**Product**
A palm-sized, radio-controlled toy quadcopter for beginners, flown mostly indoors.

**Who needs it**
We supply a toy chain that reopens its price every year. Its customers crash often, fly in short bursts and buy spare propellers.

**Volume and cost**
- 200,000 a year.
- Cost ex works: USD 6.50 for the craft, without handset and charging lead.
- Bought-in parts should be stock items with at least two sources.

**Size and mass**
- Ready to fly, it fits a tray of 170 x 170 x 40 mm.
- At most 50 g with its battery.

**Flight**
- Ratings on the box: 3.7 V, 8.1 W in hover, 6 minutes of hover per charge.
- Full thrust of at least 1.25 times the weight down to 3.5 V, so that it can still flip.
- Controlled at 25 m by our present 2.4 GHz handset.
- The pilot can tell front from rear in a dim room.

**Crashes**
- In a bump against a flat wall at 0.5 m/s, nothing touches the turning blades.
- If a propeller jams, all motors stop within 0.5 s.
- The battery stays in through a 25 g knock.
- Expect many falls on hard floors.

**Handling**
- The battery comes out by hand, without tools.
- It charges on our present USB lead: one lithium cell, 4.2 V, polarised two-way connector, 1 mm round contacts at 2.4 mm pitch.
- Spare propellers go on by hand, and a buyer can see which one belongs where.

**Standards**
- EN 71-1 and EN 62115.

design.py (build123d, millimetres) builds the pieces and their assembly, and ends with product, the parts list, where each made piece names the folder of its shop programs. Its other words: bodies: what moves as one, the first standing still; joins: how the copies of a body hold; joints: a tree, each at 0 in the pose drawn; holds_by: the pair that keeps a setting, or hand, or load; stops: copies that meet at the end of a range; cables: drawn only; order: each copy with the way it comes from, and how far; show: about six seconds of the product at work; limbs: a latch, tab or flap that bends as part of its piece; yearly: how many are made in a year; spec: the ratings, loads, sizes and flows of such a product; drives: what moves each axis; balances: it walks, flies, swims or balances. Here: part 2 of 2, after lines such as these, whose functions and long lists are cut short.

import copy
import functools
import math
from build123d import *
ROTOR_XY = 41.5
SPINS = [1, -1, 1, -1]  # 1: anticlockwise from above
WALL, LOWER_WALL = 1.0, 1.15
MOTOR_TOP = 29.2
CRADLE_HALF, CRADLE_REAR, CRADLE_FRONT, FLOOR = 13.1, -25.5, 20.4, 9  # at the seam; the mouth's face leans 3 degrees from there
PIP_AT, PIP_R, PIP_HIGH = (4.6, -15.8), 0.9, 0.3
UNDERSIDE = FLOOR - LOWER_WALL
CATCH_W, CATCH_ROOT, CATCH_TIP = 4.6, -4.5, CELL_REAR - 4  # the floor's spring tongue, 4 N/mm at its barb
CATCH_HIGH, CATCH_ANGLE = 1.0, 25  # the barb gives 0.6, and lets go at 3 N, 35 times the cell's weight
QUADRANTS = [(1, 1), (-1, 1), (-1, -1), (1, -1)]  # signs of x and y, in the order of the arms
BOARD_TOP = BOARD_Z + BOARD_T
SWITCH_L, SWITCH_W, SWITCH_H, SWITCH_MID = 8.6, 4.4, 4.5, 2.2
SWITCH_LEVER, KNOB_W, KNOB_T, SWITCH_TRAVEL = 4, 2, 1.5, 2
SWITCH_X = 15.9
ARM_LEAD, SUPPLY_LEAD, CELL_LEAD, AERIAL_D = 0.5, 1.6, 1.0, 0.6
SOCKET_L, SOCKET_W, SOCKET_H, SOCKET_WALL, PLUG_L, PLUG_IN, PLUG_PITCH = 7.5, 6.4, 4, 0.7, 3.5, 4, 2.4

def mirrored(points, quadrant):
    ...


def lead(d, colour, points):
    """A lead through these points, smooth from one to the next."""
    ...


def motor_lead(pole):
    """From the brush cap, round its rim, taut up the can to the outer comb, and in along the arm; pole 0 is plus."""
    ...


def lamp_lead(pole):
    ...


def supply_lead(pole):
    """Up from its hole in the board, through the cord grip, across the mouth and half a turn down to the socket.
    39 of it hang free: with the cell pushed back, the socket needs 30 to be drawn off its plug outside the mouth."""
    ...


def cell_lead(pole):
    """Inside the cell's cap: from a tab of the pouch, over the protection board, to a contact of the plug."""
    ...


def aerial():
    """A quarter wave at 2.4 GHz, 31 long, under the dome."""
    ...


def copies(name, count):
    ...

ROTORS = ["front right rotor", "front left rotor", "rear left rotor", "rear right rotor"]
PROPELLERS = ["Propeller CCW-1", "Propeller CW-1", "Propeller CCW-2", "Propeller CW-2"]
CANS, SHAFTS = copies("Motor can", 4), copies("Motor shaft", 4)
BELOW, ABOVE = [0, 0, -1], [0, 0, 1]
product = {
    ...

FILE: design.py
    "joins": [
        *[[can, "Upper shell-1", "press"] for can in CANS],  # on the crush ribs, between the collar's ring and the ledges in the foot
        *[[propeller, shaft, "press"] for propeller, shaft in zip(PROPELLERS, SHAFTS)],
        ["Switch body-1", "Flight board-1", "solder"],
        ["Cell pad-1", "Flight board-1", "glue"],
        ["Power plug-1", "Lower shell-1", "snap"],  # the cell's cap, behind the barb of the floor's tongue
        ["Power socket-1", "Power plug-1", "press"],  # on its sprung contacts
    ],
    "joints": [
        *[{"name": rotor, "type": "hinge", "on": "frame", "moves": rotor, "at": [x * ROTOR_XY, y * ROTOR_XY, MOTOR_TOP], "axis": ABOVE} for rotor, (x, y) in zip(ROTORS, QUADRANTS)],
        {"name": "power switch", "type": "slide", "on": "frame", "moves": "knob", "at": [SWITCH_X, 0, BOARD_TOP + SWITCH_MID], "axis": [0, -1, 0], "range": [0, SWITCH_TRAVEL],
         "holds_by": ["Switch knob-1", "Switch body-1"]},
    ],
    "stops": [{"joint": "power switch", "at": end, "between": ["Switch knob-1", "Switch body-1"]} for end in (0, SWITCH_TRAVEL)],
    "limbs": [{"name": "cell catch", "of": "Lower shell-1", "box": [[-CATCH_W / 2 - 0.5, CATCH_TIP - 0.5, UNDERSIDE - 0.5], [CATCH_W / 2 + 0.5, CATCH_ROOT, FLOOR + CATCH_HIGH + 0.5]],
               "at": [0, CATCH_ROOT, FLOOR - LOWER_WALL / 2], "axis": [1, 0, 0], "range": [0, 7]}],
    # Direct drive, each rotor one way only. With 0.14 ohm in cell, plug and shunt, full throttle gives 79 g of thrust in all on a full cell (4.1 V),
    # 69 g at 3.7 V (19,300 rpm, 0.85 mN m, 5.1 A) and 64 g at 3.5 V, for 45 g of weight. Hover: 15,500 rpm, 0.55 mN m, two thirds throttle. Stalled: 2 mN m.
    "drives": [{"joint": rotor, "by": [can, shaft], "rated": 0.0008, "peak": 0.002, "speed": 19300 * 6} for rotor, can, shaft in zip(ROTORS, CANS, SHAFTS)],
    "balances": True,
    # Rail VBAT: the cell, 3.7 V, 2.2 A in hover, 5 to 6 A at full throttle; from its plug by the socket's red and black leads to J1.
    # Limits, in rising order: the controller holds the motors to 6 A in all, at a start too; the cell's protection board opens at 7 A
    # (a short, or four stalled motors, 8.4 A) and on over- and undervoltage; cell, plug and leads bear 9 A.
    # Rail VSW: VBAT behind the slide switch SW1, 30 mA; it feeds the regulator U4 and the divider that watches the cell.
    # Rail +3V0: U4, 3.0 V, 30 mA, for the controller U1, the gyro and accelerometer U2, the radio U3 with its wire aerial and the shunt's amplifier U5.
    # Rail VMOT: VBAT behind the 5 milliohm shunt R14, which U5 reads for the controller at 0.25 V for each ampere.
    # Motors: 1.3 A each at full throttle, from VMOT to the MOSFETs Q1 to Q4, by a pair of leads in each arm to J2 to J5; they return in the board's ground plane.
    # Jam: every 10 ms the controller drives each motor alone for 50 us and reads the shunt. A turning motor takes 1.7 A at most, a jammed one 2.5 to 3;
    # over 2.2 A for 0.3 s stops all four until the throttle has been closed. The can has then warmed by 2 K.
    # Lamps: 5 to 10 mA each, from VMOT through a resistor to the MOSFET Q5, by a second pair in each arm.
    # Stop: with SW1 off the controller is dead, and pull-downs shut all five MOSFETs. There are no brakes or encoders.
    "cables": [
        *[lead(ARM_LEAD, colour, mirrored(motor_lead(pole), quadrant))
          for quadrant, spin in zip(QUADRANTS, SPINS) for pole, colour in enumerate(("white", "black") if spin > 0 else ("red", "blue"))],
        *[lead(ARM_LEAD, colour, mirrored(lamp_lead(pole), quadrant)) for quadrant in QUADRANTS for pole, colour in enumerate(("red", "black"))],
        *[lead(SUPPLY_LEAD, colour, supply_lead(pole)) for pole, colour in enumerate(("red", "black"))],
        *[lead(CELL_LEAD, colour, cell_lead(pole)) for pole, colour in enumerate(("red", "black"))],
        lead(AERIAL_D, "white", aerial()),
    ],
    "order": [
        {"put": ["Upper shell-1"]},
        *[{"put": [can, shaft], "from": BELOW, "travel": 20} for can, shaft in zip(CANS, SHAFTS)],
        {"group": "board", "steps": [
            {"put": ["Flight board-1"]},
            {"put": ["Switch body-1", "Switch knob-1"], "from": ABOVE, "travel": 8},
        ]},
        # The board comes with its aerial and supply leads, and drops onto its two pins
        {"put": ["@board"], "from": BELOW, "travel": 20},
        {"put": copies("Board screw", 2), "from": BELOW, "travel": 15},
        {"put": copies("Front lamp", 2) + copies("Rear lamp", 2), "from": BELOW, "travel": 12},
        # The leads are pressed into the combs and the cord grip, and soldered to the corners of the board, on its open side; then the film goes on
        {"put": ["Cell pad-1"], "from": BELOW, "travel": 20},
        {"put": ["Lower shell-1"], "from": BELOW, "travel": 20},
        {"put": copies("Shell screw", 8), "from": BELOW, "travel": 25},
        {"put": copies("Guard", 4), "from": ABOVE, "travel": 18},
        {"put": copies("Guard screw", 4), "from": ABOVE, "travel": 18},
        {"put": PROPELLERS, "from": ABOVE, "travel": 10},
        # The socket hangs out of the mouth while the cell slides in. By hand it is pushed on while the cell still stands 15 out, and a finger on the pair then clicks the cell home
        {"put": ["Cell-1", "Power plug-1"], "path": [[0, 0, PIP_HIGH + 0.05], [0, -45, 0]]},
        {"put": ["Power socket-1"], "path": [[-PLUG_IN - 0.5, 0, 0], [0, -15, 0]]},
    ],
    "show": [
        {"move": {"power switch": SWITCH_TRAVEL}, "seconds": 0.7},
        {"light": True, "seconds": 0.5},
        {"move": {rotor: spin * 720 for rotor, spin in zip(ROTORS, SPINS)}, "seconds": 1.5},
        {"move": {rotor: spin * 4320 for rotor, spin in zip(ROTORS, SPINS)}, "seconds": 3.5, "steady": True},
    ],
    "spec": {"size": [153, 153, 36.5], "grams": 45, "volts": 3.7, "watts": 8.1, "run_hours": 0.1},
}
